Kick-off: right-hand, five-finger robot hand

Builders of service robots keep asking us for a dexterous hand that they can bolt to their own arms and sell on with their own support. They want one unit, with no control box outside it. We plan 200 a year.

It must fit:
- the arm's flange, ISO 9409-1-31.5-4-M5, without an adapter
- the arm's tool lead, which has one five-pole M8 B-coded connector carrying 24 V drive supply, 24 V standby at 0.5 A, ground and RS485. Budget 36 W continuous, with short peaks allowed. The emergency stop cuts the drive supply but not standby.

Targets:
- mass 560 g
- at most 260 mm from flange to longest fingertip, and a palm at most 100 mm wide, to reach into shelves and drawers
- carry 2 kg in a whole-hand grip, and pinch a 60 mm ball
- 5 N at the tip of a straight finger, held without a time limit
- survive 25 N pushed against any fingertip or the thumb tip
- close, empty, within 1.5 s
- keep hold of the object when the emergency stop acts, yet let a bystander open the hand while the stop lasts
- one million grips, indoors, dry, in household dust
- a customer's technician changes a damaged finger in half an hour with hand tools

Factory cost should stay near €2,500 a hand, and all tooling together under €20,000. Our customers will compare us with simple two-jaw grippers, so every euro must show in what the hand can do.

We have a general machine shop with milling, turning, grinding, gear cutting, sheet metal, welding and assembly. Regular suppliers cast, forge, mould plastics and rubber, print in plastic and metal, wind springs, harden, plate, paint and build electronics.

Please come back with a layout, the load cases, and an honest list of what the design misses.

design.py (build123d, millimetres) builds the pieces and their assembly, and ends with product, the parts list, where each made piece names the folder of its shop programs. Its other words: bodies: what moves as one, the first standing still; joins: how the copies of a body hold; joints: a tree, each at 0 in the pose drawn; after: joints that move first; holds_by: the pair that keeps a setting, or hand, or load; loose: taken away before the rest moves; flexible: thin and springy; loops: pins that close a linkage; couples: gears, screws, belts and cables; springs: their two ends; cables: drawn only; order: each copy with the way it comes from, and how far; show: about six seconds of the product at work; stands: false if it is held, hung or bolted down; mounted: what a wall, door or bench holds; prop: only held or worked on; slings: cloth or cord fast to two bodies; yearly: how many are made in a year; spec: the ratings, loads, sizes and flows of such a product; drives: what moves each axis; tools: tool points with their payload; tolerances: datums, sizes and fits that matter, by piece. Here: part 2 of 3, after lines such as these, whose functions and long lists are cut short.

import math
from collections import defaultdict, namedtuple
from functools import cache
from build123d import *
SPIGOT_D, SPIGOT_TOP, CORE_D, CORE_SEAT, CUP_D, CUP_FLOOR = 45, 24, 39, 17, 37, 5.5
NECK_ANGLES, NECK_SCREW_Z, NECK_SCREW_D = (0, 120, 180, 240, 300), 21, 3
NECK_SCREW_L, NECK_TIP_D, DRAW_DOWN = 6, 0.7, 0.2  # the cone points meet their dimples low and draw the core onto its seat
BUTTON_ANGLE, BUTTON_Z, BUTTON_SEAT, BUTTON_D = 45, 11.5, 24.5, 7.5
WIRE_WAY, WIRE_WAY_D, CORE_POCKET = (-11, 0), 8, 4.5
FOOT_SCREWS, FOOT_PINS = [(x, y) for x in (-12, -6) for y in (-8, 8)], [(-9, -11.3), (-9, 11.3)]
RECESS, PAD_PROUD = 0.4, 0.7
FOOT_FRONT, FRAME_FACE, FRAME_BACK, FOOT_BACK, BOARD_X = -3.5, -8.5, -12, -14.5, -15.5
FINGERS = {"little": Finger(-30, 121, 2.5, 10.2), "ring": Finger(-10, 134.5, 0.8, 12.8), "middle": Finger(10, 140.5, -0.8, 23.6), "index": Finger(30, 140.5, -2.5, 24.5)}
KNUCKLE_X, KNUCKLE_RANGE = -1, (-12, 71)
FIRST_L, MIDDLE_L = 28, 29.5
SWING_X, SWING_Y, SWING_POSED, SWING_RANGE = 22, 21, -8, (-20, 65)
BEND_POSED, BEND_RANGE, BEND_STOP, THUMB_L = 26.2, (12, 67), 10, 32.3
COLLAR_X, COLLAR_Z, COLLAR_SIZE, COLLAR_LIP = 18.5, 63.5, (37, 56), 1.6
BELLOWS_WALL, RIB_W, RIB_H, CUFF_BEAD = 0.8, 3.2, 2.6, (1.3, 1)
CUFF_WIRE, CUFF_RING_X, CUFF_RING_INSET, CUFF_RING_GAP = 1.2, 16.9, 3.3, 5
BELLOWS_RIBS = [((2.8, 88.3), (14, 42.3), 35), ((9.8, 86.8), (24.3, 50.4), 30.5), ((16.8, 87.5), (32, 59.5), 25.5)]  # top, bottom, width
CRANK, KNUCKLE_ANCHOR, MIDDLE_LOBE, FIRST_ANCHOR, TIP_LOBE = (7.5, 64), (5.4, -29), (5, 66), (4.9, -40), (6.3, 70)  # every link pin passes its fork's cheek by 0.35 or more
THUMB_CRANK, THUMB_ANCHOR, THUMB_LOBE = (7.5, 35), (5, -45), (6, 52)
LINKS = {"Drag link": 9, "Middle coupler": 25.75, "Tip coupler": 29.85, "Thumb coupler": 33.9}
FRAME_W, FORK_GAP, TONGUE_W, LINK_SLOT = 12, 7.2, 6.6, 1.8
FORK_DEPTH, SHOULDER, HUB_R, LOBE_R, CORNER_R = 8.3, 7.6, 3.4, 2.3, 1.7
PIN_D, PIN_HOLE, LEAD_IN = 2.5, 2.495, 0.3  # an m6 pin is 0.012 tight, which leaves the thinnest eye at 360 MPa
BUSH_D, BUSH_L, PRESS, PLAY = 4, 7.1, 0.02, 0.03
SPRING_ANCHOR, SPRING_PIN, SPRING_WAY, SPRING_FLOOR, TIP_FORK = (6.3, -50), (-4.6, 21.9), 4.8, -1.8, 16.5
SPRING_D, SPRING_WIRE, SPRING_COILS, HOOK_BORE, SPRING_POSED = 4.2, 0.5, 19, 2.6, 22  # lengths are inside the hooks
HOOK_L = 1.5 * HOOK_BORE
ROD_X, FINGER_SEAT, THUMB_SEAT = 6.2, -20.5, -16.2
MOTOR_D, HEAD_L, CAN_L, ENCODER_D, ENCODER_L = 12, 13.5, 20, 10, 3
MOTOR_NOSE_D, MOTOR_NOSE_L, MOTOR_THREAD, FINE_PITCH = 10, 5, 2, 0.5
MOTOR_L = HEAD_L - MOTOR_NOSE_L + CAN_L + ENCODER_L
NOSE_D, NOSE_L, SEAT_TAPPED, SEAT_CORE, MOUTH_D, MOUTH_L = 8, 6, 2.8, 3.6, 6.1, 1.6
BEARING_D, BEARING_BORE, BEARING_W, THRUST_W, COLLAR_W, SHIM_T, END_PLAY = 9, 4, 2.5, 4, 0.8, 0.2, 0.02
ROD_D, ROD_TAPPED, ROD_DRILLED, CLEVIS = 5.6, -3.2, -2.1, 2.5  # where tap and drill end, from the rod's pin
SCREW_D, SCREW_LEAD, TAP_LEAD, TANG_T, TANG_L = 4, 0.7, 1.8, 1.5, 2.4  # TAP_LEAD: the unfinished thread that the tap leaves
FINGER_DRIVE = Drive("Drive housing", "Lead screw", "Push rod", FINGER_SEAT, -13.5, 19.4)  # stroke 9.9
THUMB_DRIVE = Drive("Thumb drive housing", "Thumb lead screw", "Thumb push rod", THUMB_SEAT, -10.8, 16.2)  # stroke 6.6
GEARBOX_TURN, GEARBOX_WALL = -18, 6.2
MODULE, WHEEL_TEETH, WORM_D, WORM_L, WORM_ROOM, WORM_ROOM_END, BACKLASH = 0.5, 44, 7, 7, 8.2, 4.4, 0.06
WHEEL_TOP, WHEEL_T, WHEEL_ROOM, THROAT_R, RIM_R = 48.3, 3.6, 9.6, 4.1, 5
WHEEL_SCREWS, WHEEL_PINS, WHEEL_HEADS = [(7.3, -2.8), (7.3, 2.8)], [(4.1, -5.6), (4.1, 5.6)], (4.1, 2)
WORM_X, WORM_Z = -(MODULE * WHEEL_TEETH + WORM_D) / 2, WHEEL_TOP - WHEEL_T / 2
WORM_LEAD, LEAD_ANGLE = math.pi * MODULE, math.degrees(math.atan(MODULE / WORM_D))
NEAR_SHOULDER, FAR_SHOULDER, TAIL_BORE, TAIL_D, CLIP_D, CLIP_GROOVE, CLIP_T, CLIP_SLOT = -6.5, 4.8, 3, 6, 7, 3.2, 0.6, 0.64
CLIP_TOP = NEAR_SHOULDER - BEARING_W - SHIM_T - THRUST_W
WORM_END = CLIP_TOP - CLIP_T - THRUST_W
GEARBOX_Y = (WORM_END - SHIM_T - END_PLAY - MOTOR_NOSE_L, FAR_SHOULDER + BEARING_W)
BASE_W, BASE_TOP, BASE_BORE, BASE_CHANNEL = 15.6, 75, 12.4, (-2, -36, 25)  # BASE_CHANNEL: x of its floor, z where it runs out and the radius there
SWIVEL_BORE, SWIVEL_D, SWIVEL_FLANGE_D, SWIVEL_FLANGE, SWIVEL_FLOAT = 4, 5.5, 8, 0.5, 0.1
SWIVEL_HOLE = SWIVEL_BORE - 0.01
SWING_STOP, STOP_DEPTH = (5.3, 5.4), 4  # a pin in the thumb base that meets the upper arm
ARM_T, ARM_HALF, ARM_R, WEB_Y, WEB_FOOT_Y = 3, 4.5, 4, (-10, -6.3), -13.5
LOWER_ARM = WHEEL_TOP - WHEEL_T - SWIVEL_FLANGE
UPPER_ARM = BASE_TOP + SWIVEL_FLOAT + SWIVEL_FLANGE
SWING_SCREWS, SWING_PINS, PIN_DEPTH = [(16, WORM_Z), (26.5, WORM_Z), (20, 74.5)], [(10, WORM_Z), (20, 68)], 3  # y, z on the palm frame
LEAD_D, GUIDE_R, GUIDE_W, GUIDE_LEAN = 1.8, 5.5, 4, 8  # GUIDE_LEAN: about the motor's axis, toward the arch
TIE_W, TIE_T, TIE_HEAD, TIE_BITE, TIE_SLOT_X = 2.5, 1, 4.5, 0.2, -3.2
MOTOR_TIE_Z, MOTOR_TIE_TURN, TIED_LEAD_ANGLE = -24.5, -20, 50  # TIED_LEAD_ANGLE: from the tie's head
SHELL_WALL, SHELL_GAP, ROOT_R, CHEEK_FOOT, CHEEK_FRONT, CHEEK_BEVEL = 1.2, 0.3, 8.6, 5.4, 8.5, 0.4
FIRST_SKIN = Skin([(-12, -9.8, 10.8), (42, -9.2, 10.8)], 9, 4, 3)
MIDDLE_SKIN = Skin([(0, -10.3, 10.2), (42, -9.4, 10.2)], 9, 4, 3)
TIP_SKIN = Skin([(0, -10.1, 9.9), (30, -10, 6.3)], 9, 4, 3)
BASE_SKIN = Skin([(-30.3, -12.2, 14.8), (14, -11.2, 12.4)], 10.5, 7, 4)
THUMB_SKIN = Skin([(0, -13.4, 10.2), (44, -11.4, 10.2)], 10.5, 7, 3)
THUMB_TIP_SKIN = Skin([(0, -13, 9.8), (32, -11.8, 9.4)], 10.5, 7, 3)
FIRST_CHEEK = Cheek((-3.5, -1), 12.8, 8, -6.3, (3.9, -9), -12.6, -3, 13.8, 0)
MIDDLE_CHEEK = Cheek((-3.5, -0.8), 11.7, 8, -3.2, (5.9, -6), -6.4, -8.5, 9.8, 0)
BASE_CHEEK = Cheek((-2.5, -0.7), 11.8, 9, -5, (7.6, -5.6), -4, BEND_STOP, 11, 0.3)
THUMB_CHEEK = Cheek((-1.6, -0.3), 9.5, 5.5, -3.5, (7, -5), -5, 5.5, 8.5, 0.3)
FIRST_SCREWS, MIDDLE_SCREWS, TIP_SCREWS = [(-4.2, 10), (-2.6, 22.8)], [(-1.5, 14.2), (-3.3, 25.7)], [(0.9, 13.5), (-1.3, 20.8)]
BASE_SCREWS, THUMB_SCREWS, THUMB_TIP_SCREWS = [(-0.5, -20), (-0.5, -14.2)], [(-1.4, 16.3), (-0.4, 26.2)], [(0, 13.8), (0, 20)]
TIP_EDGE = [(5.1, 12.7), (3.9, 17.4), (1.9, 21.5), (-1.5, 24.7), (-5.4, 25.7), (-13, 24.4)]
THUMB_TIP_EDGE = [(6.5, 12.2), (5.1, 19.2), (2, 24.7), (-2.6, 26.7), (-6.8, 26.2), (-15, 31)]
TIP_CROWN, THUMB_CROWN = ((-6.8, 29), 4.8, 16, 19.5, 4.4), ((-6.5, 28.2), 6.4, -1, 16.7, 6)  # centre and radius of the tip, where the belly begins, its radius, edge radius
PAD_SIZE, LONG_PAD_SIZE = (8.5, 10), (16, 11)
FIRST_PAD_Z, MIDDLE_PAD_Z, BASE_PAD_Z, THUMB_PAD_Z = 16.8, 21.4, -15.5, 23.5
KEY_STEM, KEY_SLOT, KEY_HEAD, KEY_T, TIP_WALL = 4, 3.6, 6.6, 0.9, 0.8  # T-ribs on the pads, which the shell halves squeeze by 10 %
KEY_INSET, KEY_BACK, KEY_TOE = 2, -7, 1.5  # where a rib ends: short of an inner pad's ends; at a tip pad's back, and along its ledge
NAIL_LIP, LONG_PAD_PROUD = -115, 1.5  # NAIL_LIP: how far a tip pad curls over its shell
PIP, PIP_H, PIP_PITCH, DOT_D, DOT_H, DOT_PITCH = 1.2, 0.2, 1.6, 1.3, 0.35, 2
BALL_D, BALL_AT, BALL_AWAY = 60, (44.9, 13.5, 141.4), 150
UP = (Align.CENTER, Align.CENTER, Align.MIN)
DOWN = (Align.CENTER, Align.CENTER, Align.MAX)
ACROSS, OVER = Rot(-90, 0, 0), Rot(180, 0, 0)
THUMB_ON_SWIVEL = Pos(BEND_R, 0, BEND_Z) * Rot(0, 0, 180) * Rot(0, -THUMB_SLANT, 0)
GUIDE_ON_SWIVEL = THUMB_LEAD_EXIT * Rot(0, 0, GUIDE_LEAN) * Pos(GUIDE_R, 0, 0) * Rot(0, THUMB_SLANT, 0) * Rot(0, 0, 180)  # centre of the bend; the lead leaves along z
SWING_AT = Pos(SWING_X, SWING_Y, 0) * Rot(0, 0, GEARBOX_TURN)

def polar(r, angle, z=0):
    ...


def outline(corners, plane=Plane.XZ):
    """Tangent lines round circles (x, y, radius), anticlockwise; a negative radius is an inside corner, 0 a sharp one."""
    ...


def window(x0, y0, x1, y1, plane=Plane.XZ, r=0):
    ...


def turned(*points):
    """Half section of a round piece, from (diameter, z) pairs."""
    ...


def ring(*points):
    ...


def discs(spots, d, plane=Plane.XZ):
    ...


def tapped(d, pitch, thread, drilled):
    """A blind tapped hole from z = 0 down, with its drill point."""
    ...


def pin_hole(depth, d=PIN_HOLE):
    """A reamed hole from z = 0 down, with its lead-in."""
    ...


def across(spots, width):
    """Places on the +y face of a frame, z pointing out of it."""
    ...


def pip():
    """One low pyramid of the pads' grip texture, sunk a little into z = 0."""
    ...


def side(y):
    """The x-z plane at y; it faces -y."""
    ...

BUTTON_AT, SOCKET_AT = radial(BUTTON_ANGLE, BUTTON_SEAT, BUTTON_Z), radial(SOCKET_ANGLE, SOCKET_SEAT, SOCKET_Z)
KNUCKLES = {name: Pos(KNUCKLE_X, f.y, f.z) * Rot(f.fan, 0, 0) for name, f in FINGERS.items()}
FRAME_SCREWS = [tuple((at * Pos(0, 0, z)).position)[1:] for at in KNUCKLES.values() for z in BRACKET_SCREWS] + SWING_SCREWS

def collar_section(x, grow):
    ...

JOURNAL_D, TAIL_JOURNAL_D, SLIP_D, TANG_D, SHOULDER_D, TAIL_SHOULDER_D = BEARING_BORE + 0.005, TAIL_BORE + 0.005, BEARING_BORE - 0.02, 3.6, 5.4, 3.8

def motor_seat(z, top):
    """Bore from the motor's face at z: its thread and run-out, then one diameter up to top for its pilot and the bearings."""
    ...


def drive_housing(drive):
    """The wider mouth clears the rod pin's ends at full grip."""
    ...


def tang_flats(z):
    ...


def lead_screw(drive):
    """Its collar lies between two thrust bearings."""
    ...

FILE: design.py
def push_rod(drive):
    """Origin on the clevis pin; the tapped tail is the lead screw's nut."""
    with BuildPart() as rod:
        with Locations((0, 0, CLEVIS)):
            Cylinder((ROD_D - 0.04) / 2, drive.rod_l + CLEVIS, align=DOWN)
        chamfer(rod.edges().filter_by(GeomType.CIRCLE), 0.3)
        with Locations(Pos(0, 0, -drive.rod_l) * OVER):
            add(tapped(SCREW_D, SCREW_LEAD, drive.rod_l + ROD_TAPPED, drive.rod_l + ROD_DRILLED), mode=Mode.SUBTRACT)
        Box(ROD_D, LINK_SLOT, 2 * CLEVIS, mode=Mode.SUBTRACT)
        with Locations(*across([(0, 0)], ROD_D)):
            add(pin_hole(ROD_D), mode=Mode.SUBTRACT)
    return rod.part


def make_drive_housing():
    return drive_housing(FINGER_DRIVE)


def make_lead_screw():
    return lead_screw(FINGER_DRIVE)


def make_push_rod():
    return push_rod(FINGER_DRIVE)


def make_thumb_drive_housing():
    return drive_housing(THUMB_DRIVE)


def make_thumb_lead_screw():
    return lead_screw(THUMB_DRIVE)


def make_thumb_push_rod():
    return push_rod(THUMB_DRIVE)


def worm_blank():
    """Diameter and z from the tang on: a journal for two thrust bearings and their clip, one for a ball bearing, the worm, and the tail bearing's journal."""
    tip, half, far = WORM_D + 2 * MODULE, WORM_L / 2, GEARBOX_Y[1]
    return [(TANG_D, WORM_END - TANG_L), (TANG_D, WORM_END), (SLIP_D, WORM_END + 0.2), (SLIP_D, NEAR_SHOULDER - BEARING_W), (JOURNAL_D, NEAR_SHOULDER - BEARING_W),
            (JOURNAL_D, NEAR_SHOULDER), (SHOULDER_D, NEAR_SHOULDER), (SHOULDER_D, -half), (tip - 1.2, -half), (tip, 0.6 - half), (tip, half - 0.6), (tip - 1.2, half),
            (TAIL_SHOULDER_D, half), (TAIL_SHOULDER_D, FAR_SHOULDER), (TAIL_JOURNAL_D, FAR_SHOULDER), (TAIL_JOURNAL_D, far - 0.2), (TAIL_BORE - 0.4, far)]


def make_worm():
    over, root = WORM_D + 2 * MODULE + 0.2, WORM_D - 2.5 * MODULE
    flank = lambda d: WORM_LEAD / 4 + (d - WORM_D) / 2 * math.tan(math.radians(20))
    with BuildPart() as groove:
        with BuildLine() as turn:
            Helix(WORM_LEAD, WORM_LEAD, WORM_D / 2)
        sweep(turned((root, -flank(root)), (over, -flank(over)), (over, flank(over)), (root, flank(root))), turn.line, is_frenet=True)
    with BuildPart() as worm:
        revolve(turned((0, WORM_END - TANG_L), *worm_blank(), (0, GEARBOX_Y[1])), Axis.Z)
        for k in range(-3, 3):
            with Locations((0, 0, k * WORM_LEAD)):
                add(groove.part, mode=Mode.SUBTRACT)
        add(ring((CLIP_GROOVE, CLIP_TOP), (CLIP_GROOVE, CLIP_TOP - CLIP_SLOT), (CLIP_D, CLIP_TOP - CLIP_SLOT), (CLIP_D, CLIP_TOP)), mode=Mode.SUBTRACT)
        add(tang_flats(WORM_END), mode=Mode.SUBTRACT)
    return worm.part


def sag(r, z):
    return r - math.sqrt(r * r - z * z)


def wheel_section(z):
    """The teeth at z from the wheel's middle: they follow the worm's lead, and move outward as the worm curves away."""
    pitch, shift = MODULE * WHEEL_TEETH / 2, sag(THROAT_R, z)
    base, twist = pitch * math.cos(math.radians(20)), math.degrees(z * math.tan(math.radians(LEAD_ANGLE)) / pitch)
    half_tooth = (WORM_LEAD / 2 - BACKLASH) / 2 + shift * math.tan(math.radians(20))
    involute = lambda r: math.tan(a := math.acos(base / r)) - a
    flank = [(r, math.degrees(half_tooth / pitch + involute(pitch) - involute(r))) for r in (pitch - 1.25 * MODULE + shift, pitch + shift / 2, pitch + MODULE + sag(RIM_R, z))]
    with BuildSketch(Plane(Pos(0, 0, z) * Rot(0, 0, twist))) as teeth:
        with BuildLine():
            for k in range(WHEEL_TEETH):
                at = 360 * k / WHEEL_TEETH
                rise, fall = ([polar(r, at + way * a) for r, a in flank] for way in (-1, 1))
                ThreePointArc(*rise)
                Line(rise[-1], fall[-1])
                ThreePointArc(*fall)
                Line(fall[0], polar(flank[0][0], at + 360 / WHEEL_TEETH - flank[0][1]))
        make_face()
    return teeth.sketch


def make_worm_wheel():
    """Throated, so that it wraps the worm and bears along lines: 300 MPa at the rated torque, 400 at the peak."""
    with BuildPart() as wheel:
        loft([wheel_section(z) for z in (-WHEEL_T / 2, 0, WHEEL_T / 2)])
        with Locations(Pos(0, 0, -WHEEL_T / 2) * OVER):
            add(pin_hole(WHEEL_T, SWIVEL_HOLE), mode=Mode.SUBTRACT)
            with Locations(*WHEEL_PINS):
                add(pin_hole(WHEEL_T), mode=Mode.SUBTRACT)
            with Locations(*WHEEL_SCREWS):
                CounterBoreHole(1.1, WHEEL_HEADS[0] / 2, WHEEL_HEADS[1])
    return wheel.part


GEARBOX_BACK, GEARBOX_FRONT, GEARBOX_BOTTOM, GEARBOX_TOP = WORM_X - GEARBOX_WALL, WORM_X + GEARBOX_WALL, WORM_Z - GEARBOX_WALL, WORM_Z + GEARBOX_WALL
WEB_FRONT, ARM_BACK, ARM_KNEE, TAIL_WALL = -9.5, -11.2, -4, 4.2
FRAME_ON_SWING = SWING_AT.inverse() * Plane.YZ.offset(FRAME_FACE).location  # x and y: the palm's y and z


def wheel_window():
    return window(-WHEEL_ROOM, WORM_Z - WHEEL_T / 2 - 0.4, WHEEL_ROOM, WORM_Z + WHEEL_T / 2 + 0.4, Plane.YZ.offset(WORM_X + 3.4), CORNER_R)


def swing_bracket_outline():
    back, sole, top, r = (FRAME_FACE - SWING_X) / math.cos(math.radians(GEARBOX_TURN)) - 0.3, LOWER_ARM - ARM_T, UPPER_ARM + ARM_T, 2.5
    return outline([(back, GEARBOX_BOTTOM, 0), (GEARBOX_FRONT - 3.5, GEARBOX_BOTTOM, 0), (GEARBOX_FRONT - 0.5, sole - r, -r), (ARM_HALF, sole, 0), (ARM_HALF, LOWER_ARM, 0),
                    (GEARBOX_FRONT + r, LOWER_ARM + r, -r), (GEARBOX_FRONT - 5, GEARBOX_TOP - 5, 5), (GEARBOX_FRONT - 5.2, GEARBOX_TOP + r, -r),
                    (WEB_FRONT + r, UPPER_ARM - r, -r), (ARM_HALF, UPPER_ARM, 0), (ARM_HALF, top, 0), (back, top, 0)])


def swing_bracket_reliefs():
    """Outline, floor and side of each relief."""
    back, front, low, high, r = -40, 12, 34, 86, 2.5
    tail_x, tail_z = WORM_X + TAIL_WALL, WORM_Z - TAIL_WALL
    round_tail = [(back, low), (front, low), (front, high), (GEARBOX_BACK, high), (GEARBOX_BACK, GEARBOX_TOP), (tail_x, GEARBOX_TOP), (tail_x, tail_z), (back, tail_z)]
    behind_tail = [(back, low), (GEARBOX_BACK, low), (GEARBOX_BACK, high), (back, high)]
    index_side = [(back, GEARBOX_TOP), (WORM_X + 0.6, GEARBOX_TOP), (GEARBOX_FRONT, WORM_Z + 1.5), (ARM_KNEE, WORM_Z + 1.5),  # the slope leaves room for the thumb's lead
                  (ARM_KNEE, UPPER_ARM - r), (ARM_BACK, UPPER_ARM - r), (ARM_BACK, high), (back, high)]
    over_barrel = [(back, GEARBOX_TOP), (front, GEARBOX_TOP), (front, high), (back, high)]
    middle_side = [(GEARBOX_BACK + r, GEARBOX_TOP + r, r), (front, GEARBOX_TOP), (front, high), (GEARBOX_BACK, high)]
    beside_arms = [(GEARBOX_FRONT, low), (front, low), (front, high), (ARM_KNEE, high), (ARM_KNEE, COLLAR_Z), (GEARBOX_FRONT, GEARBOX_TOP)]
    reliefs = [(round_tail, ARM_HALF, 1), (behind_tail, 0, 1), (index_side, WEB_Y[1], 1), (over_barrel, WEB_FOOT_Y, -1), (middle_side, WEB_Y[0], -1), (beside_arms, -ARM_HALF, -1)]
    return [(outline([(*corner, 0)[:3] for corner in corners], side(y)), y, end) for corners, y, end in reliefs]


def make_swing_bracket():
    """Origin on the swing axis: the worm's gearbox, a web between two finger drives, and an arm for each swivel bush."""
    (near, far), top = GEARBOX_Y, UPPER_ARM + ARM_T
    bore = ring((0, near), *motor_seat(near, NEAR_SHOULDER), (WORM_ROOM, NEAR_SHOULDER), (WORM_ROOM, WORM_ROOM_END), (TAIL_D, WORM_ROOM_END), (TAIL_D, far), (0, far))
    blind_pin_hole = ring((0, 0), (PIN_HOLE + 2 * LEAD_IN, 0), (PIN_HOLE, -LEAD_IN), (PIN_HOLE, -PIN_DEPTH), (2.4, -PIN_DEPTH - 0.6), (0, -PIN_DEPTH - 1.05))
    with BuildPart() as bracket:
        extrude(Pos(0, far, 0) * swing_bracket_outline(), far - near)
        for relief, _, end in swing_bracket_reliefs():
            extrude(relief, -20 * end, mode=Mode.SUBTRACT)
        split(bisect_by=Plane(FRAME_ON_SWING))
        with BuildSketch():  # round ends of the arms
            Rectangle(10, 20, align=(Align.MIN, Align.CENTER))
            RectangleRounded(2 * ARM_HALF, 2 * ARM_HALF, ARM_R, mode=Mode.SUBTRACT)
        extrude(amount=top, mode=Mode.SUBTRACT)
        extrude(discs([(0, 0)], SWIVEL_D, Plane.XY), top, mode=Mode.SUBTRACT)
        with Locations(Pos(WORM_X, 0, WORM_Z) * ACROSS):
            add(bore, mode=Mode.SUBTRACT)
        extrude(wheel_window(), 6, mode=Mode.SUBTRACT)
        with Locations(*[FRAME_ON_SWING * Pos(y, z) * OVER for y, z in SWING_SCREWS]):
            add(tapped(2.5, 0.45, 5.5, 6.5), mode=Mode.SUBTRACT)
        with Locations(*[FRAME_ON_SWING * Pos(y, z) * OVER for y, z in SWING_PINS]):
            add(blind_pin_hole, mode=Mode.SUBTRACT)
    return bracket.part


# ================================================================ Digit shells and pads
def skin_at(skin, z):
    (z0, back0, front0), (z1, back1, front1) = skin.rows
    t = (z - z0) / (z1 - z0)
    return back0 + t * (back1 - back0), front0 + t * (front1 - front0)


def skin_section(skin, z, inset=0.0):
    (back, front), half, rear_r, front_r = skin_at(skin, z), *skin[1:]
    return outline([(back + rear_r, rear_r - half, rear_r - inset), (front - front_r, front_r - half, front_r - inset),
                    (front - front_r, half - front_r, front_r - inset), (back + rear_r, half - rear_r, rear_r - inset)], Plane.XY.offset(z))


def pad_seat(skin, z):
    """Floor of an inner pad's recess; its z points out of the shell."""
    slope = math.degrees(math.atan(skin_at(skin, z + 1)[1] - skin_at(skin, z)[1]))
    return Pos(skin_at(skin, z)[1], 0, z) * Rot(0, 90 + slope, 0) * Pos(0, 0, -RECESS)


def cheek_outline(cheek, place, grow=0.0):
    """Side view of a shell's far end: round cheek and hood."""
    with BuildSketch(Plane.XZ) as sketch:
        with Locations(place):
            with Locations(cheek.centre):
                Circle(cheek.r + grow)
            with Locations((0, cheek.hood + grow)):
                Rectangle(20, 20, align=Align.MAX)
    return sketch.sketch


def cheek_trim(skin, cheek, length):
    """What comes off a cheek: the bevel round its rim, and on the thumb the step down to the hood."""
    (low, *_), (high, *_) = skin.rows
    x, z, d = cheek.centre[0], cheek.centre[1] + length, 2 * cheek.r
    with BuildPart() as trim:
        if cheek.step:
            extrude(window(-20, z, x, high), skin.half + 1, both=True)
            extrude(discs([(x, z)], d), skin.half + 1, both=True, mode=Mode.SUBTRACT)
            loft([skin_section(skin, end, cheek.step) for end in (low, high + 1)], ruled=True, mode=Mode.SUBTRACT)
        with Locations(Pos(x, skin.half, z) * ACROSS):
            add(ring((d - 6 * CHEEK_BEVEL, CHEEK_BEVEL), (d + 1.5 * CHEEK_BEVEL, -1.5 * CHEEK_BEVEL), (d + 1.5 * CHEEK_BEVEL, CHEEK_BEVEL)))
        extrude(window(-20, low - 1, 20, length + 1.5), skin.half + 1, both=True, mode=Mode.SUBTRACT)
    return trim.part


def under_pad(edge, inset=0.0):
    """Side view of a tip shell, up to the edge of its pad."""
    curve = Edge.make_spline(edge)
    points = [Vector(p) + curve.tangent_at(Vector(p)).rotate(Axis.Z, 90) * inset for p in edge]
    step = points[0] - Vector(0, inset)
    with BuildSketch(Plane.XZ) as sketch:
        with BuildLine():
            Spline(*points)
            Polyline(points[-1], (-16, -1), (14, -1), (14, step.Y + 2.2), *([step] if inset else []), points[0])
        make_face()
    return sketch.sketch


def key_reach(edge, grow=0.0):
    return window(KEY_BACK - grow, edge[0][1] - TIP_WALL - KEY_T - 0.8, edge[0][0] + KEY_TOE + grow, 40)


def pad_key(edge):
    """The T-rib under a tip pad that its two shells close on; it runs round into the ledge, so that the pad's lower lip can't lift."""
    with BuildPart() as key:
        extrude(under_pad(edge), KEY_STEM / 2, both=True)
        extrude(under_pad(edge, TIP_WALL), KEY_HEAD / 2, both=True)
        extrude(under_pad(edge, TIP_WALL + KEY_T), KEY_HEAD, both=True, mode=Mode.SUBTRACT)
        extrude(key_reach(edge), KEY_HEAD, both=True, mode=Mode.INTERSECT)
    return key.part


def digit_shell(skin, screws, root=None, length=0, cheek=None, edge=None, pad=None, frame_w=FRAME_W):
    """The +y half. root: the cheek that it follows; cheek or edge: how it ends; pad: z and size of its inner pad."""
    (low, *_), (high, *_) = skin.rows
    inner, clear = skin.half - SHELL_WALL, FRAME_W / 2 + 0.4
    with BuildPart() as room:
        loft([skin_section(skin, z, SHELL_WALL) for z in (low - 1, high + 1)], ruled=True)
        extrude(discs(screws, 4.8, side(frame_w / 2)), -skin.half, mode=Mode.SUBTRACT)
        if cheek:  # liner behind the notch
            extrude(window(cheek.apex[0] - 2, length + min(cheek.edge, cheek.apex[1] - 2), 20, length + 4.5, side(inner - 1.4)), -3, mode=Mode.SUBTRACT)
        else:
            extrude(under_pad(edge, TIP_WALL), skin.half, both=True, mode=Mode.INTERSECT)
    with BuildPart() as view:
        if cheek:
            extrude(cheek_outline(cheek, Pos(0, length)), 12, dir=(0, 1, 0))
            extrude(window(-20, low - 1, 20, length + 1.5), 12, dir=(0, 1, 0))
        else:
            extrude(under_pad(edge), 12, dir=(0, 1, 0))
    with BuildPart() as shell:
        loft([skin_section(skin, z) for z in (low, high)], ruled=True)
        add(view.part, mode=Mode.INTERSECT)
        add(room.part, mode=Mode.SUBTRACT)
        if root:
            extrude(cheek_outline(root, Rot(0, 0, root.open), SHELL_GAP), 12, both=True, mode=Mode.SUBTRACT)
            extrude(outline([(-20, -5, 0), (20, -5, 0), (20, root.window, 0), (CHEEK_FRONT + 1, root.window - 1, 1), (CHEEK_FRONT, CHEEK_FOOT, 0), (0, CHEEK_FOOT, 0)]),
                    12, both=True, mode=Mode.SUBTRACT)
            extrude(window(4, 0, 20, root.window), inner + 0.05, both=True, mode=Mode.SUBTRACT)
        if cheek:
            with BuildSketch(side(inner - 0.4)):  # notch that the next shell folds into
                with Locations((0, length)):
                    add(outline([(0, 0, 0), (*cheek.apex, 0.9), (20, cheek.edge, 0), (20, 1.6, 0), (0, 1.6, 0)], Plane.XY))
                    Circle(cheek.r - math.hypot(*cheek.centre) - 0.05, mode=Mode.SUBTRACT)
            extrude(amount=-3, mode=Mode.SUBTRACT)
            add(cheek_trim(skin, cheek, length), mode=Mode.SUBTRACT)
            extrude(window(4, length + cheek.chin, 20, high), max(clear, inner - 1.4) + 0.05, both=True, mode=Mode.SUBTRACT)
            (z, (along, wide)) = pad
            extrude(window(-along / 2 - 0.1, -wide / 2 - 0.1, along / 2 + 0.1, wide / 2 + 0.1, Plane(pad_seat(skin, z)), 2), 2, mode=Mode.SUBTRACT)
            with Locations(pad_seat(skin, z)):
                Box(along - 2 * KEY_INSET + 0.1, KEY_SLOT, 4, mode=Mode.SUBTRACT)
        else:
            extrude(key_reach(edge, 0.05), KEY_SLOT / 2, both=True, mode=Mode.SUBTRACT)
        with Locations(*[Pos(x, skin.half, z) * Rot(-90, 0, 0) for x, z in screws]):
            CounterSinkHole(1.1, 2.2, 6, counter_sink_angle=90)
    return shell.part


def other_half(shell):
    with BuildPart() as half:
        add(shell)
        mirror(about=Plane.XZ, mode=Mode.REPLACE)
    return half.part


@cache
def make_first_shell_left():
    with BuildPart() as shell:
        add(digit_shell(FIRST_SKIN, FIRST_SCREWS, None, FIRST_L, FIRST_CHEEK, pad=(FIRST_PAD_Z, PAD_SIZE)))
        extrude(outline([(0, 0, ROOT_R), (8, 0.5, 3), (8, 50, 3), (-9, 50, 1), (-9, -3.4, 1)]), 12, both=True, mode=Mode.INTERSECT)
        extrude(window(0, -ROOT_R, 20, -0.5), FRAME_W / 2 + 0.4, both=True, mode=Mode.SUBTRACT)
        extrude(window(-ROD_D / 2 - 0.5, -5, ROD_D / 2 + 0.5, 9.5, Plane.YZ.offset(5), 1.5), 10, mode=Mode.SUBTRACT)  # way for rod and drag link
    return shell.part


@cache
def make_middle_shell_left():
    return digit_shell(MIDDLE_SKIN, MIDDLE_SCREWS, FIRST_CHEEK, MIDDLE_L, MIDDLE_CHEEK, pad=(MIDDLE_PAD_Z, PAD_SIZE))


@cache
def make_tip_shell_left():
    return digit_shell(TIP_SKIN, TIP_SCREWS, MIDDLE_CHEEK, edge=TIP_EDGE)


@cache
def make_thumb_base_shell_left():
    with BuildPart() as shell:
        add(digit_shell(BASE_SKIN, BASE_SCREWS, None, 0, BASE_CHEEK, pad=(BASE_PAD_Z, LONG_PAD_SIZE), frame_w=BASE_W))
        extrude(Pos(0, 0, CUFF_BEAD[0]) * skin_section(BASE_SKIN, BASE_SKIN.rows[0][0], 0.8), CUFF_BEAD[1] + 0.1, mode=Mode.SUBTRACT)  # groove for the bellows
    return shell.part


@cache
def make_thumb_shell_left():
    return digit_shell(THUMB_SKIN, THUMB_SCREWS, BASE_CHEEK, THUMB_L, THUMB_CHEEK, pad=(THUMB_PAD_Z, PAD_SIZE))


@cache
def make_thumb_tip_shell_left():
    return digit_shell(THUMB_TIP_SKIN, THUMB_TIP_SCREWS, THUMB_CHEEK, edge=THUMB_TIP_EDGE)


def make_first_shell_right():
    return other_half(make_first_shell_left())


def make_middle_shell_right():
    return other_half(make_middle_shell_left())


def make_tip_shell_right():
    return other_half(make_tip_shell_left())


def make_thumb_base_shell_right():
    return other_half(make_thumb_base_shell_left())


def make_thumb_shell_right():
    return other_half(make_thumb_shell_left())


def make_thumb_tip_shell_right():
    return other_half(make_thumb_tip_shell_left())


def tip_pad(skin, edge, crown):
    tip, tip_r, blend, belly_r, edge_r = crown
    tip, half = Vector(tip), skin.half + 0.3
    belly = tip - Vector(polar(belly_r - tip_r, blend))
    on = lambda centre, r, angle: centre + Vector(polar(r, angle))
    shell_side = under_pad(edge, -0.8).face()
    pips = []
    for row in range(10):  # rows of pips from the middle, round the edge and down the flank
        past = max(row * PIP_PITCH - half + edge_r, 0)
        bend = min(past / edge_r, math.pi / 2)
        y, drop = row * PIP_PITCH - past + edge_r * math.sin(bend), edge_r * (1 - math.cos(bend) - bend) + past
        for centre, r, end in ((belly, belly_r - drop, 110), (tip, tip_r - drop, -90)):
            count = int(math.radians(abs(end - blend)) * r / PIP_PITCH) if r > PIP_PITCH else 0
            for angle in (blend + (end - blend) * (k + 0.5) / count for k in range(count)):
                spot = on(centre, r, angle)
                if not shell_side.is_inside((spot.X, 0, spot.Y)):
                    pips += [Pos(spot.X, way * y, spot.Y) * Rot(0, angle, 0) * Rot(-way * math.degrees(bend), 0, 0) for way in (1, -1)[:row + 1]]
    with BuildPart() as pad:
        with BuildSketch(Plane.XZ):
            with BuildLine():
                foot, nail = on(belly, belly_r, math.degrees(math.acos((edge[0][1] - 1 - belly.Y) / belly_r))), on(tip, tip_r, NAIL_LIP)
                RadiusArc(on(belly, belly_r, blend), foot, belly_r)
                RadiusArc(nail, on(tip, tip_r, blend), tip_r)
                Polyline(nail, (nail.X + (nail.Y - foot.Y) / math.tan(math.radians(NAIL_LIP)), foot.Y), foot)
            make_face()
        extrude(amount=half, both=True)
        fillet([e for e in pad.edges() if abs(e.center().Y) > half - 0.01 and e.center().Z > foot.Y + 0.1], edge_r)
        extrude(under_pad(edge), 12, both=True, mode=Mode.SUBTRACT)
        add(pad_key(edge))
        with Locations(*pips):
            add(pip())
    return pad.part


def make_tip_pad():
    return tip_pad(TIP_SKIN, TIP_EDGE, TIP_CROWN)


def make_thumb_tip_pad():
    return tip_pad(THUMB_TIP_SKIN, THUMB_TIP_EDGE, THUMB_CROWN)


def inner_pad(size, proud):
    key_l = size[0] - 2 * KEY_INSET
    with BuildPart() as pad:
        with BuildSketch():
            RectangleRounded(*size, 1.9)
        extrude(amount=RECESS + proud - DOT_H / 2)
        Box(key_l, KEY_STEM, SHELL_WALL - RECESS, align=DOWN)
        with Locations((0, 0, RECESS - SHELL_WALL)):
            Box(key_l, KEY_HEAD, KEY_T, align=DOWN)
        with Locations((0, 0, RECESS + proud - DOT_H / 2)), GridLocations(DOT_PITCH, DOT_PITCH, *(int(s / DOT_PITCH - 0.2) for s in size)):
            Cone(DOT_D / 2, DOT_D / 4, DOT_H, align=UP)
    return pad.part


def make_inner_pad():
    return inner_pad(PAD_SIZE, PAD_PROUD)


def make_thumb_base_pad():
    return inner_pad(LONG_PAD_SIZE, LONG_PAD_PROUD)


def bellows_section(top, bottom, width, grow=0.0):
    a, b = Vector(top[0], 0, top[1]), Vector(bottom[0], 0, bottom[1])
    w, h = width / 2 + grow, (a - b).length / 2 + grow
    return window(-w, -h, w, h, Plane((a + b) / 2, x_dir=(0, 1, 0), z_dir=Vector(0, 1, 0).cross(a - b)), w - 0.5)

@cache
def bellows_form(inset):
    """Origin on the swing axis. A cuff in the palm's collar, a band, three ribs, a bead, and a cuff that the thumb's shells squeeze by 12 % onto its base."""
    palm, root = Rot(0, 0, -SWING_POSED) * Pos(-SWING_X, -SWING_Y, 0), BASE_SKIN.rows[0][0]
    collar = lambda x, grow: palm * collar_section(x, grow - inset)
    thumb = lambda z, grow: THUMB_ON_SWIVEL * Pos(0, 0, z) * skin_section(BASE_SKIN, root, inset - grow)
    with BuildPart() as form:
        extrude(collar(COLLAR_X - COLLAR_LIP - 1 - inset, -2.22), COLLAR_LIP + 2.8 + inset)
        extrude(collar(COLLAR_X + inset, 0), 2.8 - 2 * inset)  # the band has a full wall at both ends
        loft([collar(COLLAR_X + 1.5, -0.1), *[bellows_section(*rib, -inset) for rib in BELLOWS_RIBS], thumb(-1, -1.5)], ruled=True)
        for rib in BELLOWS_RIBS:
            with BuildPart() as fold:
                extrude(bellows_section(*rib, RIB_H - inset), RIB_W / 2 - inset, both=True)
                fillet([e for e in fold.edges() if abs(e.length - RIB_W + 2 * inset) > 1e-4], RIB_W / 2 - inset - 0.1)
        if inset:  # the folds' roots are rounded so that they don't tear; then the groove for the cuff ring
            fillet([e for flank in form.faces().filter_by(GeomType.PLANE) if any(Plane(bellows_section(*rib).face()).z_dir.cross(flank.normal_at()).length < 1e-4 for rib in BELLOWS_RIBS)
                    for root_line in flank.inner_wires() for e in root_line.edges()], 0.5)
            extrude(collar(CUFF_RING_X, -2), CUFF_WIRE / 2, both=True)
        else:
            with BuildPart() as bead:
                extrude(thumb(-2.2, 0.5), 2.2)
                fillet([e for e in bead.edges() if abs(e.length - 2.2) > 1e-4], 0.9)
            extrude(collar(COLLAR_X - COLLAR_LIP - 1, -1.6), 1)
            extrude(thumb(CUFF_BEAD[0], -0.8), CUFF_BEAD[1])
        hug = THUMB_ON_SWIVEL * window(-9.6, 0.1 - BASE_W / 2, ROD_X + MOTOR_D / 2 - 0.1, BASE_W / 2 - 0.1, Plane.XY.offset(root - 1.3), 3.2)
        extrude(hug if inset else thumb(-1.3, 0.1 - SHELL_WALL), 1.3 + sum(CUFF_BEAD) + inset)
    return form.part


def make_bellows():
    with BuildPart() as bellows:
        add(bellows_form(0))
        add(bellows_form(BELLOWS_WALL), mode=Mode.SUBTRACT)
    return bellows.part


def make_cuff_ring():
    """Spring wire that holds the bellows' bead out behind the collar's lip and squeezes its cuff by 15 %"""
    (w, h), gap = (size / 2 - CUFF_RING_INSET for size in COLLAR_SIZE), CUFF_RING_GAP / 2
    with BuildPart() as wire:
        with BuildLine(Plane.YZ) as path:
            FilletPolyline((w, gap), (w, h), (-w, h), (-w, -h), (w, -h), (w, -gap), radius=w - 0.5)
        sweep(discs([(0, w)], CUFF_WIRE, Plane.XY.offset(gap)), path.line)
    return wire.part


# ================================================================ Bought parts
DOWELS = {"Pivot pin": 12, "Anchor pin": 12, "Link pin": 6, "Rod pin": 5, "Stop pin": 8, "Locating pin": 6}
SWIVEL_PIN_L = 8
HEADERS = {"drive": (6, 1, 2.9), "supply": (5, 1.5, 3.7), "button": (2, 1, 2.9)}  # poles, pitch, height


def make_gearmotor():
    """Origin on the gearhead's shoulder: pilot and thread on the 30:1 planetary head, coreless motor, boss for the encoder."""
    seam, tail = MOTOR_NOSE_L - HEAD_L, ENCODER_L - MOTOR_L
    with BuildPart() as motor:
        revolve(turned((0, tail - 1.8), (6, tail - 1.8), (6, tail), (MOTOR_D, tail), (MOTOR_D, seam - 0.4), (MOTOR_D - 0.8, seam - 0.4), (MOTOR_D - 0.8, seam), (MOTOR_D, seam), (MOTOR_D, 0),
                       (MOTOR_NOSE_D, 0), (MOTOR_NOSE_D, MOTOR_THREAD), (BEARING_D - PLAY, MOTOR_THREAD), (BEARING_D - PLAY, MOTOR_NOSE_L - LEAD_IN), (BEARING_D - 0.4, MOTOR_NOSE_L),
                       (5, MOTOR_NOSE_L), (5, 2), (4.06, 2), (4.06, -1), (0, -1)), Axis.Z)
    return motor.part


def make_motor_shaft():
    with BuildPart() as shaft:
        revolve(turned((0, -0.95), (4, -0.95), (4, MOTOR_NOSE_L - 0.2), (0, MOTOR_NOSE_L - 0.2)), Axis.Z)
        with Locations((0, 0, MOTOR_NOSE_L - TANG_L - 0.2)):
            Box(5, TANG_T + 0.1, TANG_L + 1, align=UP, mode=Mode.SUBTRACT)
    return shaft.part


def make_encoder():
    """The lead leaves from the middle of its end, so the motor may stop at any angle when it is screwed home."""
    tail = ENCODER_L - MOTOR_L
    with BuildPart() as encoder:
        revolve(turned((0, -MOTOR_L), (ENCODER_D - 1, -MOTOR_L), (ENCODER_D, 0.5 - MOTOR_L), (ENCODER_D, tail), (6, tail), (6, tail - 1.9), (0, tail - 1.9)), Axis.Z)
    return encoder.part


def make_bearing_inner():
    return ring((BEARING_BORE, 0), (5.6, 0), (5.6, BEARING_W), (BEARING_BORE, BEARING_W))


def make_bearing_outer():
    return ring((7.5, 0), (BEARING_D, 0), (BEARING_D, BEARING_W), (7.5, BEARING_W), (7.5, BEARING_W - 0.3), (5.66, BEARING_W - 0.3), (5.66, 0.3), (7.5, 0.3))


def make_tail_bearing_inner():
    return ring((TAIL_BORE, 0), (3.8, 0), (3.8, BEARING_W), (TAIL_BORE, BEARING_W))


def make_tail_bearing_outer():
    return ring((5.2, 0), (TAIL_D, 0), (TAIL_D, BEARING_W), (5.2, BEARING_W), (5.2, BEARING_W - 0.3), (3.86, BEARING_W - 0.3), (3.86, 0.3), (5.2, 0.3))


def make_thrust_bearing_inner():
    """Shaft washer and ball cage."""
    return ring((BEARING_BORE, 0), (BEARING_D - 0.2, 0), (BEARING_D - 0.2, THRUST_W - 1.2), (4.2, THRUST_W - 1.2), (4.2, 1.2), (BEARING_BORE, 1.2))


def make_thrust_bearing_outer():
    """Housing washer."""
    return ring((4.2, THRUST_W - 1.2), (BEARING_D, THRUST_W - 1.2), (BEARING_D, THRUST_W), (4.2, THRUST_W))


def make_bearing_shim():
    """Chosen to the gauged stack, for 0.01 to 0.03 of end play with the motor tight on its shoulder."""
    return ring((7.5, 0), (BEARING_D - 0.05, 0), (BEARING_D - 0.05, SHIM_T), (7.5, SHIM_T))


def make_worm_clip():
    with BuildPart() as clip:
        with BuildSketch():
            Circle(CLIP_D / 2)
            Circle(CLIP_GROOVE / 2, mode=Mode.SUBTRACT)
            Polygon((0, -1.3), (CLIP_D, -1.6), (CLIP_D, 1.6), (0, 1.3), align=None, mode=Mode.SUBTRACT)
        extrude(amount=CLIP_T)
    return clip.part


def make_return_spring():
    """The end coils are wound in to two open hooks, whose gaps pass the pins. These stretch it by 1.9 to 8.6, which is 2.6 to 7 N:
    1040 MPa at most in the hooks and 630 in the coils, inside what music wire bears for ten million grips. Coils as one tube"""
    centre, end, r = (SPRING_POSED - HOOK_BORE) / 2, SPRING_POSED / 2 - HOOK_L, (HOOK_BORE + SPRING_WIRE) / 2
    outside = [(HOOK_BORE + 2 * SPRING_WIRE + 0.1, -end), (SPRING_D, 2 * SPRING_WIRE - end), (SPRING_D, end - 2 * SPRING_WIRE), (HOOK_BORE + 2 * SPRING_WIRE + 0.1, end)]
    with BuildPart() as spring:
        revolve(turned(*outside, *[(d - 2 * SPRING_WIRE, z) for d, z in outside[::-1]]), Axis.Z)
        for way in (1, -1):
            with BuildLine(Plane.XZ) as hook:
                Line((-r, way * (end - SPRING_WIRE)), (-r, way * centre))
                ThreePointArc((-r, way * centre), (0, way * (centre + r)), (r, way * centre))
            sweep(discs([(-r, 0)], SPRING_WIRE, Plane.XY.offset(way * (end - SPRING_WIRE))), hook.line)
    return spring.part


def dowel(length, d=PIN_D):
    with BuildPart() as pin:
        Cylinder((d + 0.007) / 2, length, align=UP)  # m6
        chamfer(pin.edges().filter_by(GeomType.CIRCLE), 0.25)
    return pin.part


def make_swivel_pin():
    """Tapped at its outer end, so that it can be drawn."""
    with BuildPart() as pin:
        add(dowel(SWIVEL_PIN_L, SWIVEL_BORE))
        Cylinder(1.25, 5, align=UP, mode=Mode.SUBTRACT)
    return pin.part


def screw(d, length, head, top, key=0.0):
    """head: its half section from the shank up; key: hexagon across flats, or none for a cross recess."""
    with BuildPart() as part:
        revolve(turned((0, -length), (0.78 * d, -length), (d, 0.11 * d - length), *head, (0, top)), Axis.Z)
        with BuildSketch(Plane.XY.offset(top)):
            if key:
                RegularPolygon(key / 2, 6, major_radius=False)
            else:
                Rectangle(1.05 * d, 0.22 * d)
                Rectangle(0.22 * d, 1.05 * d)
        extrude(amount=-0.42 * d, mode=Mode.SUBTRACT)
    return part.part


def countersunk_screw(length):
    return screw(2, length, [(2, -1.2), (3.8, -0.3), (3.8, 0)], 0)


def make_frame_screw():
    return screw(2.5, 8, [(2.5, -1.55), (5.6, 0)], 0, 1.5)


def make_foot_screw():
    return screw(3, 14, [(3, 0), (5.5, 0), (5.5, 3)], 3, 2.5)


def make_wheel_screw():
    return screw(2, 6, [(2, 0), (3.8, 0), (3.8, 2)], 2, 1.5)


def make_neck_screw():
    with BuildPart() as grub:
        revolve(turned((0, -NECK_SCREW_L), (NECK_TIP_D, -NECK_SCREW_L), (NECK_SCREW_D, (NECK_SCREW_D - NECK_TIP_D) / 2 - NECK_SCREW_L), (NECK_SCREW_D, -0.3), (NECK_SCREW_D - 0.6, 0), (0, 0)), Axis.Z)
        with BuildSketch():
            RegularPolygon(0.75, 6, major_radius=False)
        extrude(amount=-2, mode=Mode.SUBTRACT)
    return grub.part


def pan_screw(length):
    return screw(2, length, [(2, 0), (4, 0), (4, 0.7), (2.4, 1.6)], 1.6)


def make_post_screw():
    return screw(2.2, 13, [(2.2, 0), (4.2, 0), (4.2, 1), (2.8, 1.8)], 1.8)


def make_wrist_socket():
    """M8 five-pole panel plug to IEC 61076-2-104, B-coded."""
    with BuildPart() as socket:
        revolve(turned((0, 5), (NOSE_D, 5), (NOSE_D, -9), (5.8, -9), (5.8, -3), (0, -3)), Axis.Z)
        with BuildSketch():
            RegularPolygon(5, 6, major_radius=False, rotation=30)
        extrude(amount=-2.5)
        with Locations((0, 0, -3)), PolarLocations(1.7, 5):
            Cylinder(0.5, 5, align=DOWN)
    return socket.part


def make_release_button():
    with BuildPart() as button:
        Cylinder(BUTTON_D / 2, 6.5, align=UP)
        fillet(button.edges().sort_by(Axis.Z)[-1], 1)
        Cylinder(3, 5, align=DOWN)
    return button.part


def make_cable_bush():
    """It lines the whole of the core's hole."""
    bore, end = WIRE_WAY_D - 1, CORE_SEAT - SPIGOT_TOP
    return ring((bore, end), (WIRE_WAY_D - 0.2, end), (WIRE_WAY_D + 0.2, end + 0.5), (WIRE_WAY_D + 0.2, 0), (WIRE_WAY_D + 0.8, 0), (WIRE_WAY_D + 0.8, 0.8), (bore, 0.8))


def tie(corners, head):
    """A cable tie, drawn tight round the corners and cut off; head: x and y where it stands on the loop."""
    with BuildPart() as part:
        extrude(outline([(x, y, r + TIE_T) for x, y, r in corners], Plane.XY), TIE_W)
        with Locations((*head, TIE_W / 2)):
            Box(TIE_HEAD, TIE_HEAD, TIE_HEAD, align=(Align.CENTER, Align.MIN, Align.CENTER))
        extrude(outline(corners, Plane.XY), TIE_W, mode=Mode.SUBTRACT)
    return part.part


def make_cable_tie():
    """Round the little finger's motor and the thumb's lead."""
    return tie([(0, 0, MOTOR_D / 2), (*polar((MOTOR_D + LEAD_D) / 2 - TIE_BITE, TIED_LEAD_ANGLE), LEAD_D / 2)], (0, MOTOR_D / 2 + 0.1))


def make_guide_tie():
    """Through the guide's slot and round the thumb's lead."""
    rim, half = TIE_BITE - GUIDE_R - LEAD_D / 2, GUIDE_W / 2
    return tie([(rim, -half, 0), (TIE_SLOT_X, -half, 0), (TIE_SLOT_X, half, 0), (rim, half, 0)], (rim + TIE_HEAD / 2, half))


def header(poles, pitch, high):
    """Side-entry socket on z = 0, its mouth toward -y."""
    with BuildPart() as socket:
        Box((poles + 2) * pitch, 4.4, high, align=UP)
        with Locations((0, -1, 0.4)):
            Box((poles + 1) * pitch, 4.4, high - 0.8, align=UP, mode=Mode.SUBTRACT)
    return socket.part


def plug(poles, pitch, high):
    with BuildPart() as part:
        with Locations((0, -1.3, 0.4)):
            Box((poles + 1) * pitch + 2 * PRESS, 5, high - 0.8, align=UP)  # friction lock
        with Locations((0, -3.1, 0.2)):
            Box((poles + 2) * pitch, 1.4, high - 0.4, align=UP)
    return part.part


def make_ball():
    r = BALL_D / 2
    with BuildPart() as ball:
        Sphere(r)
        for lobe in (Rot(0, 0, 0), Rot(0, 180, 0), Rot(180, 90, 0), Rot(180, -90, 0)):  # the double seam runs in four half circles
            for angle in (43.5, 46.5):
                with BuildSketch(Plane(lobe * Plane.XZ.location)):
                    with Locations(polar(r + 0.25, angle)):
                        Circle(0.45)
                revolve(axis=Axis((0, 0, 0), Plane(lobe).z_dir), revolution_arc=179.5, mode=Mode.SUBTRACT)
    return ball.part


# ================================================================ The hand, put together
places, bodies, motors = defaultdict(list), defaultdict(list, palm=[]), {}
joins, joints, loops, couples, drives, springs = [], [], [], [], [], []


def spot(at, *point):
    return [round(v, 4) for v in (at * Pos(*point or (0, 0, 0))).position]


def way(at, *direction):
    return [round(v, 6) for v in (at * Pos(*direction)).position - at.position]


def place(piece, body, at):
    places[piece].append(at)
    bodies[body].append(name := f"{piece}-{len(places[piece])}")
    return name


def put(steps, names, direction=None, travel=25):
    steps.append({"put": names if isinstance(names, list) else [names], **({"from": direction, "travel": travel} if direction else {})})
    return names


def put_group(steps, name, inner, direction, travel=40):
    steps.append({"group": name, "steps": inner})
    put(steps, "@" + name, direction, travel)


def hinge(name, on, moves, at, axis=(0, 1, 0), **more):
    joints.append({"name": name, "type": "hinge", "on": on, "moves": moves, "at": spot(at), "axis": way(at, *axis), **more})


def pin(steps, piece, holder, body, at):
    """Set with a C-press that backs the far cheek and stops at depth, so no force goes into the rest of the hand."""
    joins.append([put(steps, place(piece, body, at * ACROSS * Pos(0, 0, -DOWELS[piece] / 2)), way(at, 0, 1, 0)), holder, "press"])


def follower_angle(length, anchor, lobe, centres, angle):
    """The angle that a crossed link gives the next joint when this one stands at angle."""
    x, z = polar(anchor[0], anchor[1] - angle, -length)
    reach = math.hypot(x, z)
    return math.degrees(math.atan2(x, z) % math.tau - math.acos((reach ** 2 + lobe[0] ** 2 - centres ** 2) / (2 * reach * lobe[0]))) - lobe[1]


def bearing(steps, kind, rotor, body, at, direction):
    return put(steps, [place(kind + " inner", rotor, at), place(kind + " outer", body, at)], direction)[0]


def fit_motor(steps, name, body, motor_at, turn=0):
    """The gearmotor is centred by its pilot and tightened on its shoulder; its nose shuts the bearings in without loading them."""
    rotor, motors[name] = name + " spindle", motor_at
    motor = [place("Gearmotor", body, motor_at), place("Motor shaft", rotor, motor_at * Rot(0, 0, turn))]
    put(steps, motor + [place("Encoder", body, motor_at)], way(motor_at, 0, 0, -1))
    return motor


def linear_drive(steps, name, body, at, drive, pin_z):
    inner, stack, rotor, axis = [], [], name + " spindle", at * Pos(ROD_X, 0, drive.seat)
    put(inner, place(drive.housing, body, axis))
    lead = put(stack, place(drive.screw, rotor, axis))
    for face in (axis * Pos(0, 0, drive.collar_top), axis * Pos(0, 0, drive.collar_top - COLLAR_W) * OVER):
        bearing(stack, "Thrust bearing", rotor, body, face, way(face, 0, 0, 1))
    put_group(inner, rotor, stack, way(at, 0, 0, -1))
    put(inner, place("Bearing shim", body, axis * Pos(0, 0, drive.thrust_z - SHIM_T)), way(at, 0, 0, -1))
    motor = fit_motor(inner, name, body, axis * Pos(0, 0, drive.motor_z))
    hinge(rotor, body, rotor, axis, (0, 0, 1))
    rod = put(inner, place(drive.rod, name + " rod", at * Pos(ROD_X, 0, pin_z)), way(at, 0, 0, 1))
    put_group(steps, name + " drive", inner, way(at, 0, 0, -1), 90)
    joints.append({"name": name + " rod", "type": "slide", "on": body, "moves": name + " rod", "at": spot(axis, 0, 0, 2), "axis": way(at, 0, 0, 1)})
    couples.append({"follows": name + " spindle", "drive": name + " rod", "ratio": -360 / SCREW_LEAD, "between": [lead, rod]})
    return rod, motor


def fit_frame(steps, piece, joint, parent, parent_body, body, at):
    inner = []
    frame = put(inner, place(piece, body, at))
    joins.append([put(inner, place("Joint bush", body, at * ACROSS), way(at, 0, 1, 0)), frame, "press"])
    put_group(steps, body, inner, way(at * Rot(0, -30, 0), 0, 0, 1))
    pin(steps, "Pivot pin", parent, parent_body, at)
    hinge(joint, parent_body, body, at)
    return frame


def fit_link(steps, piece, name, slot_at, near, far_body, far_at):
    """A link on its first pin. near: that pin's piece, the copy that holds it, its body and its place."""
    (x0, _, z0), (x1, _, z1) = ((slot_at.inverse() * end).position for end in (near[-1], far_at))
    at = slot_at * Pos(x0, 0, z0) * Rot(0, math.degrees(math.atan2(x1 - x0, z1 - z0)), 0)
    put(steps, place(piece, name, at), way(slot_at * Rot(0, 38, 0), 0, 0, 1), 40)
    pin(steps, *near)
    hinge(name, near[2], name, at)
    loops.append({"between": [name, far_body], "at": spot(far_at), "axis": way(at, 0, 1, 0)})


def fit_spring(steps, fork, tip):
    """fork, tip: the frame, its body and the place of its pin. With both pins home, the spring is hooked over them from the digit's open back, by a pull of 5 N."""
    for end in (tip, fork):
        pin(steps, "Anchor pin", *end)
    a, b = fork[2].position, tip[2].position
    at, reach = Plane((a + b) / 2, x_dir=Vector(way(tip[2], 0, 1, 0)).cross(b - a), z_dir=b - a).location, ((b - a).length + PIN_D) / 2
    spring = put(steps, place("Return spring", tip[1], at), way(at, -1, 0, 0))
    springs.append({"copy": spring, "from": [fork[1], spot(at, 0, 0, -reach)], "to": [tip[1], spot(at, 0, 0, reach)]})


def dress(steps, shell, skin, screws, body, at, pad, pad_at, kind="Shell screw"):
    """Two shell halves, screwed to the frame, clamp the pad's rib. Nothing is bonded: with one half off, the pad comes out."""
    for hand, end in (("left", 1), ("right", -1)):
        half = put(steps, place(f"{shell} {hand}", body, at), way(at, 0, end, 0))
        put(steps, [place(kind, body, at * Pos(x, end * skin.half, z) * Rot(-90 * end, 0, 0) * Rot(0, 0, 30)) for x, z in screws], way(at, 0, end, 0))
        if end > 0:
            pad = put(steps, place(pad, body, at * pad_at), way(at, 0, -1, 0))
        joins.append([pad, half, "clamp"])


def digit(steps, name, base, base_body, at, drive, crank, angle, travel, segments):
    """Drive, frames and links. segments: joint, frame piece, length, and the anchor, lobe and link that turn it."""
    crank_x, crank_z = polar(crank[0], crank[1] + angle)
    pin_z = crank_z - math.sqrt(LINKS["Drag link"] ** 2 - (crank_x - ROD_X) ** 2)
    rod, motor = linear_drive(steps[0], name, base_body, at, drive, pin_z)
    chain, length, lobe = [(base, base_body, at)], 0, crank
    for joint, piece, next_length, *linkage in segments:
        parent, parent_body, parent_at = chain[-1]
        if linkage:
            anchor, lobe, coupler = linkage
            angle = follower_angle(length, anchor, lobe, LINKS[coupler], angle)
        body, frame_at = f"{name} {('first', 'middle', 'tip')[len(chain) + 2 - len(segments)]}", parent_at * Pos(0, 0, length) * Rot(0, angle, 0)
        lobe_at = frame_at * Rot(0, lobe[1], 0) * Pos(0, 0, lobe[0])
        if linkage:
            fit_link(steps[1], coupler, body + " coupler", parent_at, ("Anchor pin", *chain[-2][:2], fork_at * Rot(0, anchor[1], 0) * Pos(0, 0, anchor[0])), body, lobe_at)
        else:
            fit_link(steps[1], "Drag link", name + " drag link", at, ("Rod pin", rod, name + " rod", at * Pos(ROD_X, 0, pin_z)), body, lobe_at)
        frame = fit_frame(steps[1], piece, f"{name} {joint}", parent, parent_body, body, frame_at)
        pin(steps[1], "Link pin", frame, body, lobe_at)
        if not linkage:
            joints[-1]["range"] = [end - angle for end in travel]
            drives.append({"joint": f"{name} {joint}", "by": motor, "rated": 0.9, "peak": 1.55, "speed": 70, "brake": False})
        chain.append((frame, body, frame_at))
        fork_at, length = parent_at * Pos(0, 0, length), next_length
    fit_spring(steps[1], (*chain[-2][:2], fork_at * Rot(0, SPRING_ANCHOR[1], 0) * Pos(0, 0, SPRING_ANCHOR[0])), (frame, body, frame_at * Pos(SPRING_PIN[0], 0, SPRING_PIN[1])))
    return [(body, frame_at) for _, body, frame_at in chain[1:]]


def tie_to(steps, piece, holder, body, at):
    steps.append({"put": [name := place(piece, body, at)], "in_place": "tied"})
    joins.append([name, holder, "tie"])


def frame_screws(spots):
    return [place("Frame screw", "palm", Pos(FRAME_BACK, y, z) * Rot(0, -90, 0)) for y, z in spots]


def locating_pins(steps, holder, body, seats, direction):
    for at in seats:
        joins.append([put(steps, place("Locating pin", body, at), direction), holder, "press"])


order, finger_steps, HERE, FRONT, BEHIND, ABOVE, BELOW = [], [], Location(), [1, 0, 0], [-1, 0, 0], [0, 0, 1], [0, 0, -1]
core = put(order, place("Wrist core", "palm", HERE))
locating_pins(order, core, "palm", [Pos(x, y, SPIGOT_TOP - PIN_DEPTH) for x, y in FOOT_PINS], ABOVE)
put(order, place("Release button", "palm", BUTTON_AT), way(BUTTON_AT, 0, 0, 1))
put(order, place("Wrist socket", "palm", SOCKET_AT * OVER), way(SOCKET_AT, 0, 0, 1))
joins.append([put(order, place("Cable bush", "palm", Pos(*WIRE_WAY, SPIGOT_TOP)), ABOVE), core, "press"])
put(order, place("Palm frame", "palm", HERE), ABOVE)
put(order, [place("Foot screw", "palm", Pos(x, y, CORE_SEAT) * OVER) for x, y in FOOT_SCREWS], BELOW)

for k, (name, finger) in enumerate(FINGERS.items()):  # each finger is built and dressed as a module
    steps = []
    bracket = put(steps, place("Knuckle bracket", "palm", KNUCKLES[name]))
    first, middle, tip = digit((steps, steps), name, bracket, "palm", KNUCKLES[name], FINGER_DRIVE, CRANK, finger.posed, KNUCKLE_RANGE, [
        ("knuckle", "First frame", FIRST_L), ("middle joint", "Middle frame", MIDDLE_L, KNUCKLE_ANCHOR, MIDDLE_LOBE, "Middle coupler"),
        ("end joint", "Tip frame", 0, FIRST_ANCHOR, TIP_LOBE, "Tip coupler")])
    dress(steps, "First shell", FIRST_SKIN, FIRST_SCREWS, *first, "Inner pad", pad_seat(FIRST_SKIN, FIRST_PAD_Z))
    dress(steps, "Middle shell", MIDDLE_SKIN, MIDDLE_SCREWS, *middle, "Inner pad", pad_seat(MIDDLE_SKIN, MIDDLE_PAD_Z))
    dress(steps, "Tip shell", TIP_SKIN, TIP_SCREWS, *tip, "Tip pad", HERE)
    put_group(finger_steps, name + " finger", steps, way(KNUCKLES[name], 0, 0, 1), 190)
    put(finger_steps, frame_screws(FRAME_SCREWS[2 * k:2 * k + 2]), BEHIND)

SWIVEL_AT = SWING_AT * Rot(0, 0, SWING_POSED - GEARBOX_TURN)
THUMB_AT, GUIDE_AT = SWIVEL_AT * THUMB_ON_SWIVEL, SWIVEL_AT * GUIDE_ON_SWIVEL
MOTOR_TIE_AT = motors["little"] * Pos(0, 0, MOTOR_TIE_Z) * Rot(0, 0, MOTOR_TIE_TURN)
GEARBOX_AT, WORM_TURN = SWING_AT * Pos(WORM_X, 0, WORM_Z) * ACROSS, (SWING_POSED - GEARBOX_TURN) * WHEEL_TEETH
WORM_AT, MOTOR_SIDE = GEARBOX_AT * Rot(0, 0, WORM_TURN), way(GEARBOX_AT, 0, 0, -1)
SWIVEL_SEATS = [SWING_AT * Pos(0, 0, LOWER_ARM), SWING_AT * Pos(0, 0, UPPER_ARM) * OVER]
swing_steps, worm_steps, wheel_steps, base_steps, thumb_steps = [], [], [], [], []
swing_bracket = put(swing_steps, place("Swing bracket", "palm", SWING_AT))
locating_pins(swing_steps, swing_bracket, "palm", [Pos(FRAME_FACE + PIN_DEPTH, y, z) * Rot(0, -90, 0) for y, z in SWING_PINS], BEHIND)
joins += [[put(swing_steps, place("Swivel bush", "palm", at), way(at, 0, 0, 1), 4), swing_bracket, "press"] for at in SWIVEL_SEATS]
worm = put(worm_steps, place("Worm", "swing spindle", WORM_AT))
joins.append([bearing(worm_steps, "Tail bearing", "swing spindle", "palm", WORM_AT * Pos(0, 0, FAR_SHOULDER), way(WORM_AT, 0, 0, 1)), worm, "press"])
joins.append([bearing(worm_steps, "Bearing", "swing spindle", "palm", WORM_AT * Pos(0, 0, NEAR_SHOULDER - BEARING_W), MOTOR_SIDE), worm, "press"])
put(worm_steps, place("Bearing shim", "palm", WORM_AT * Pos(0, 0, CLIP_TOP + THRUST_W)), MOTOR_SIDE)  # the thickest with which the clip still enters its groove
bearing(worm_steps, "Thrust bearing", "swing spindle", "palm", WORM_AT * Pos(0, 0, CLIP_TOP), MOTOR_SIDE)
put(worm_steps, place("Worm clip", "swing spindle", WORM_AT * Pos(0, 0, CLIP_TOP - CLIP_T)), way(WORM_AT, -1, 0, 0))
bearing(worm_steps, "Thrust bearing", "swing spindle", "palm", WORM_AT * Pos(0, 0, CLIP_TOP - CLIP_T) * OVER, MOTOR_SIDE)
put_group(swing_steps, "swing spindle", worm_steps, MOTOR_SIDE)
put(swing_steps, place("Bearing shim", "palm", WORM_AT * Pos(0, 0, WORM_END - SHIM_T)), MOTOR_SIDE)  # it sets the worm's end play
swing_motor = fit_motor(swing_steps, "swing", "palm", GEARBOX_AT * Pos(0, 0, GEARBOX_Y[0]), WORM_TURN)
hinge("swing spindle", "palm", "swing spindle", WORM_AT, (0, 0, 1))
hinge("thumb swing", "palm", "thumb base", SWING_AT * Pos(0, 0, COLLAR_Z), (0, 0, 1), range=[end - SWING_POSED for end in SWING_RANGE])
thumb_base = put(base_steps, place("Thumb base", "thumb base", THUMB_AT))
joins.append([put(base_steps, place("Stop pin", "thumb base", SWIVEL_AT * Pos(*SWING_STOP, BASE_TOP - STOP_DEPTH)), ABOVE), thumb_base, "press"])
thumb_middle, thumb_tip = digit((base_steps, thumb_steps), "thumb", thumb_base, "thumb base", THUMB_AT, THUMB_DRIVE, THUMB_CRANK, BEND_POSED, BEND_RANGE, [
    ("bend", "Thumb frame", THUMB_L), ("end joint", "Thumb tip frame", 0, THUMB_ANCHOR, THUMB_LOBE, "Thumb coupler")])
guide = put(base_steps, place("Lead guide", "thumb base", SWIVEL_AT), way(SWIVEL_AT, *BEHIND))
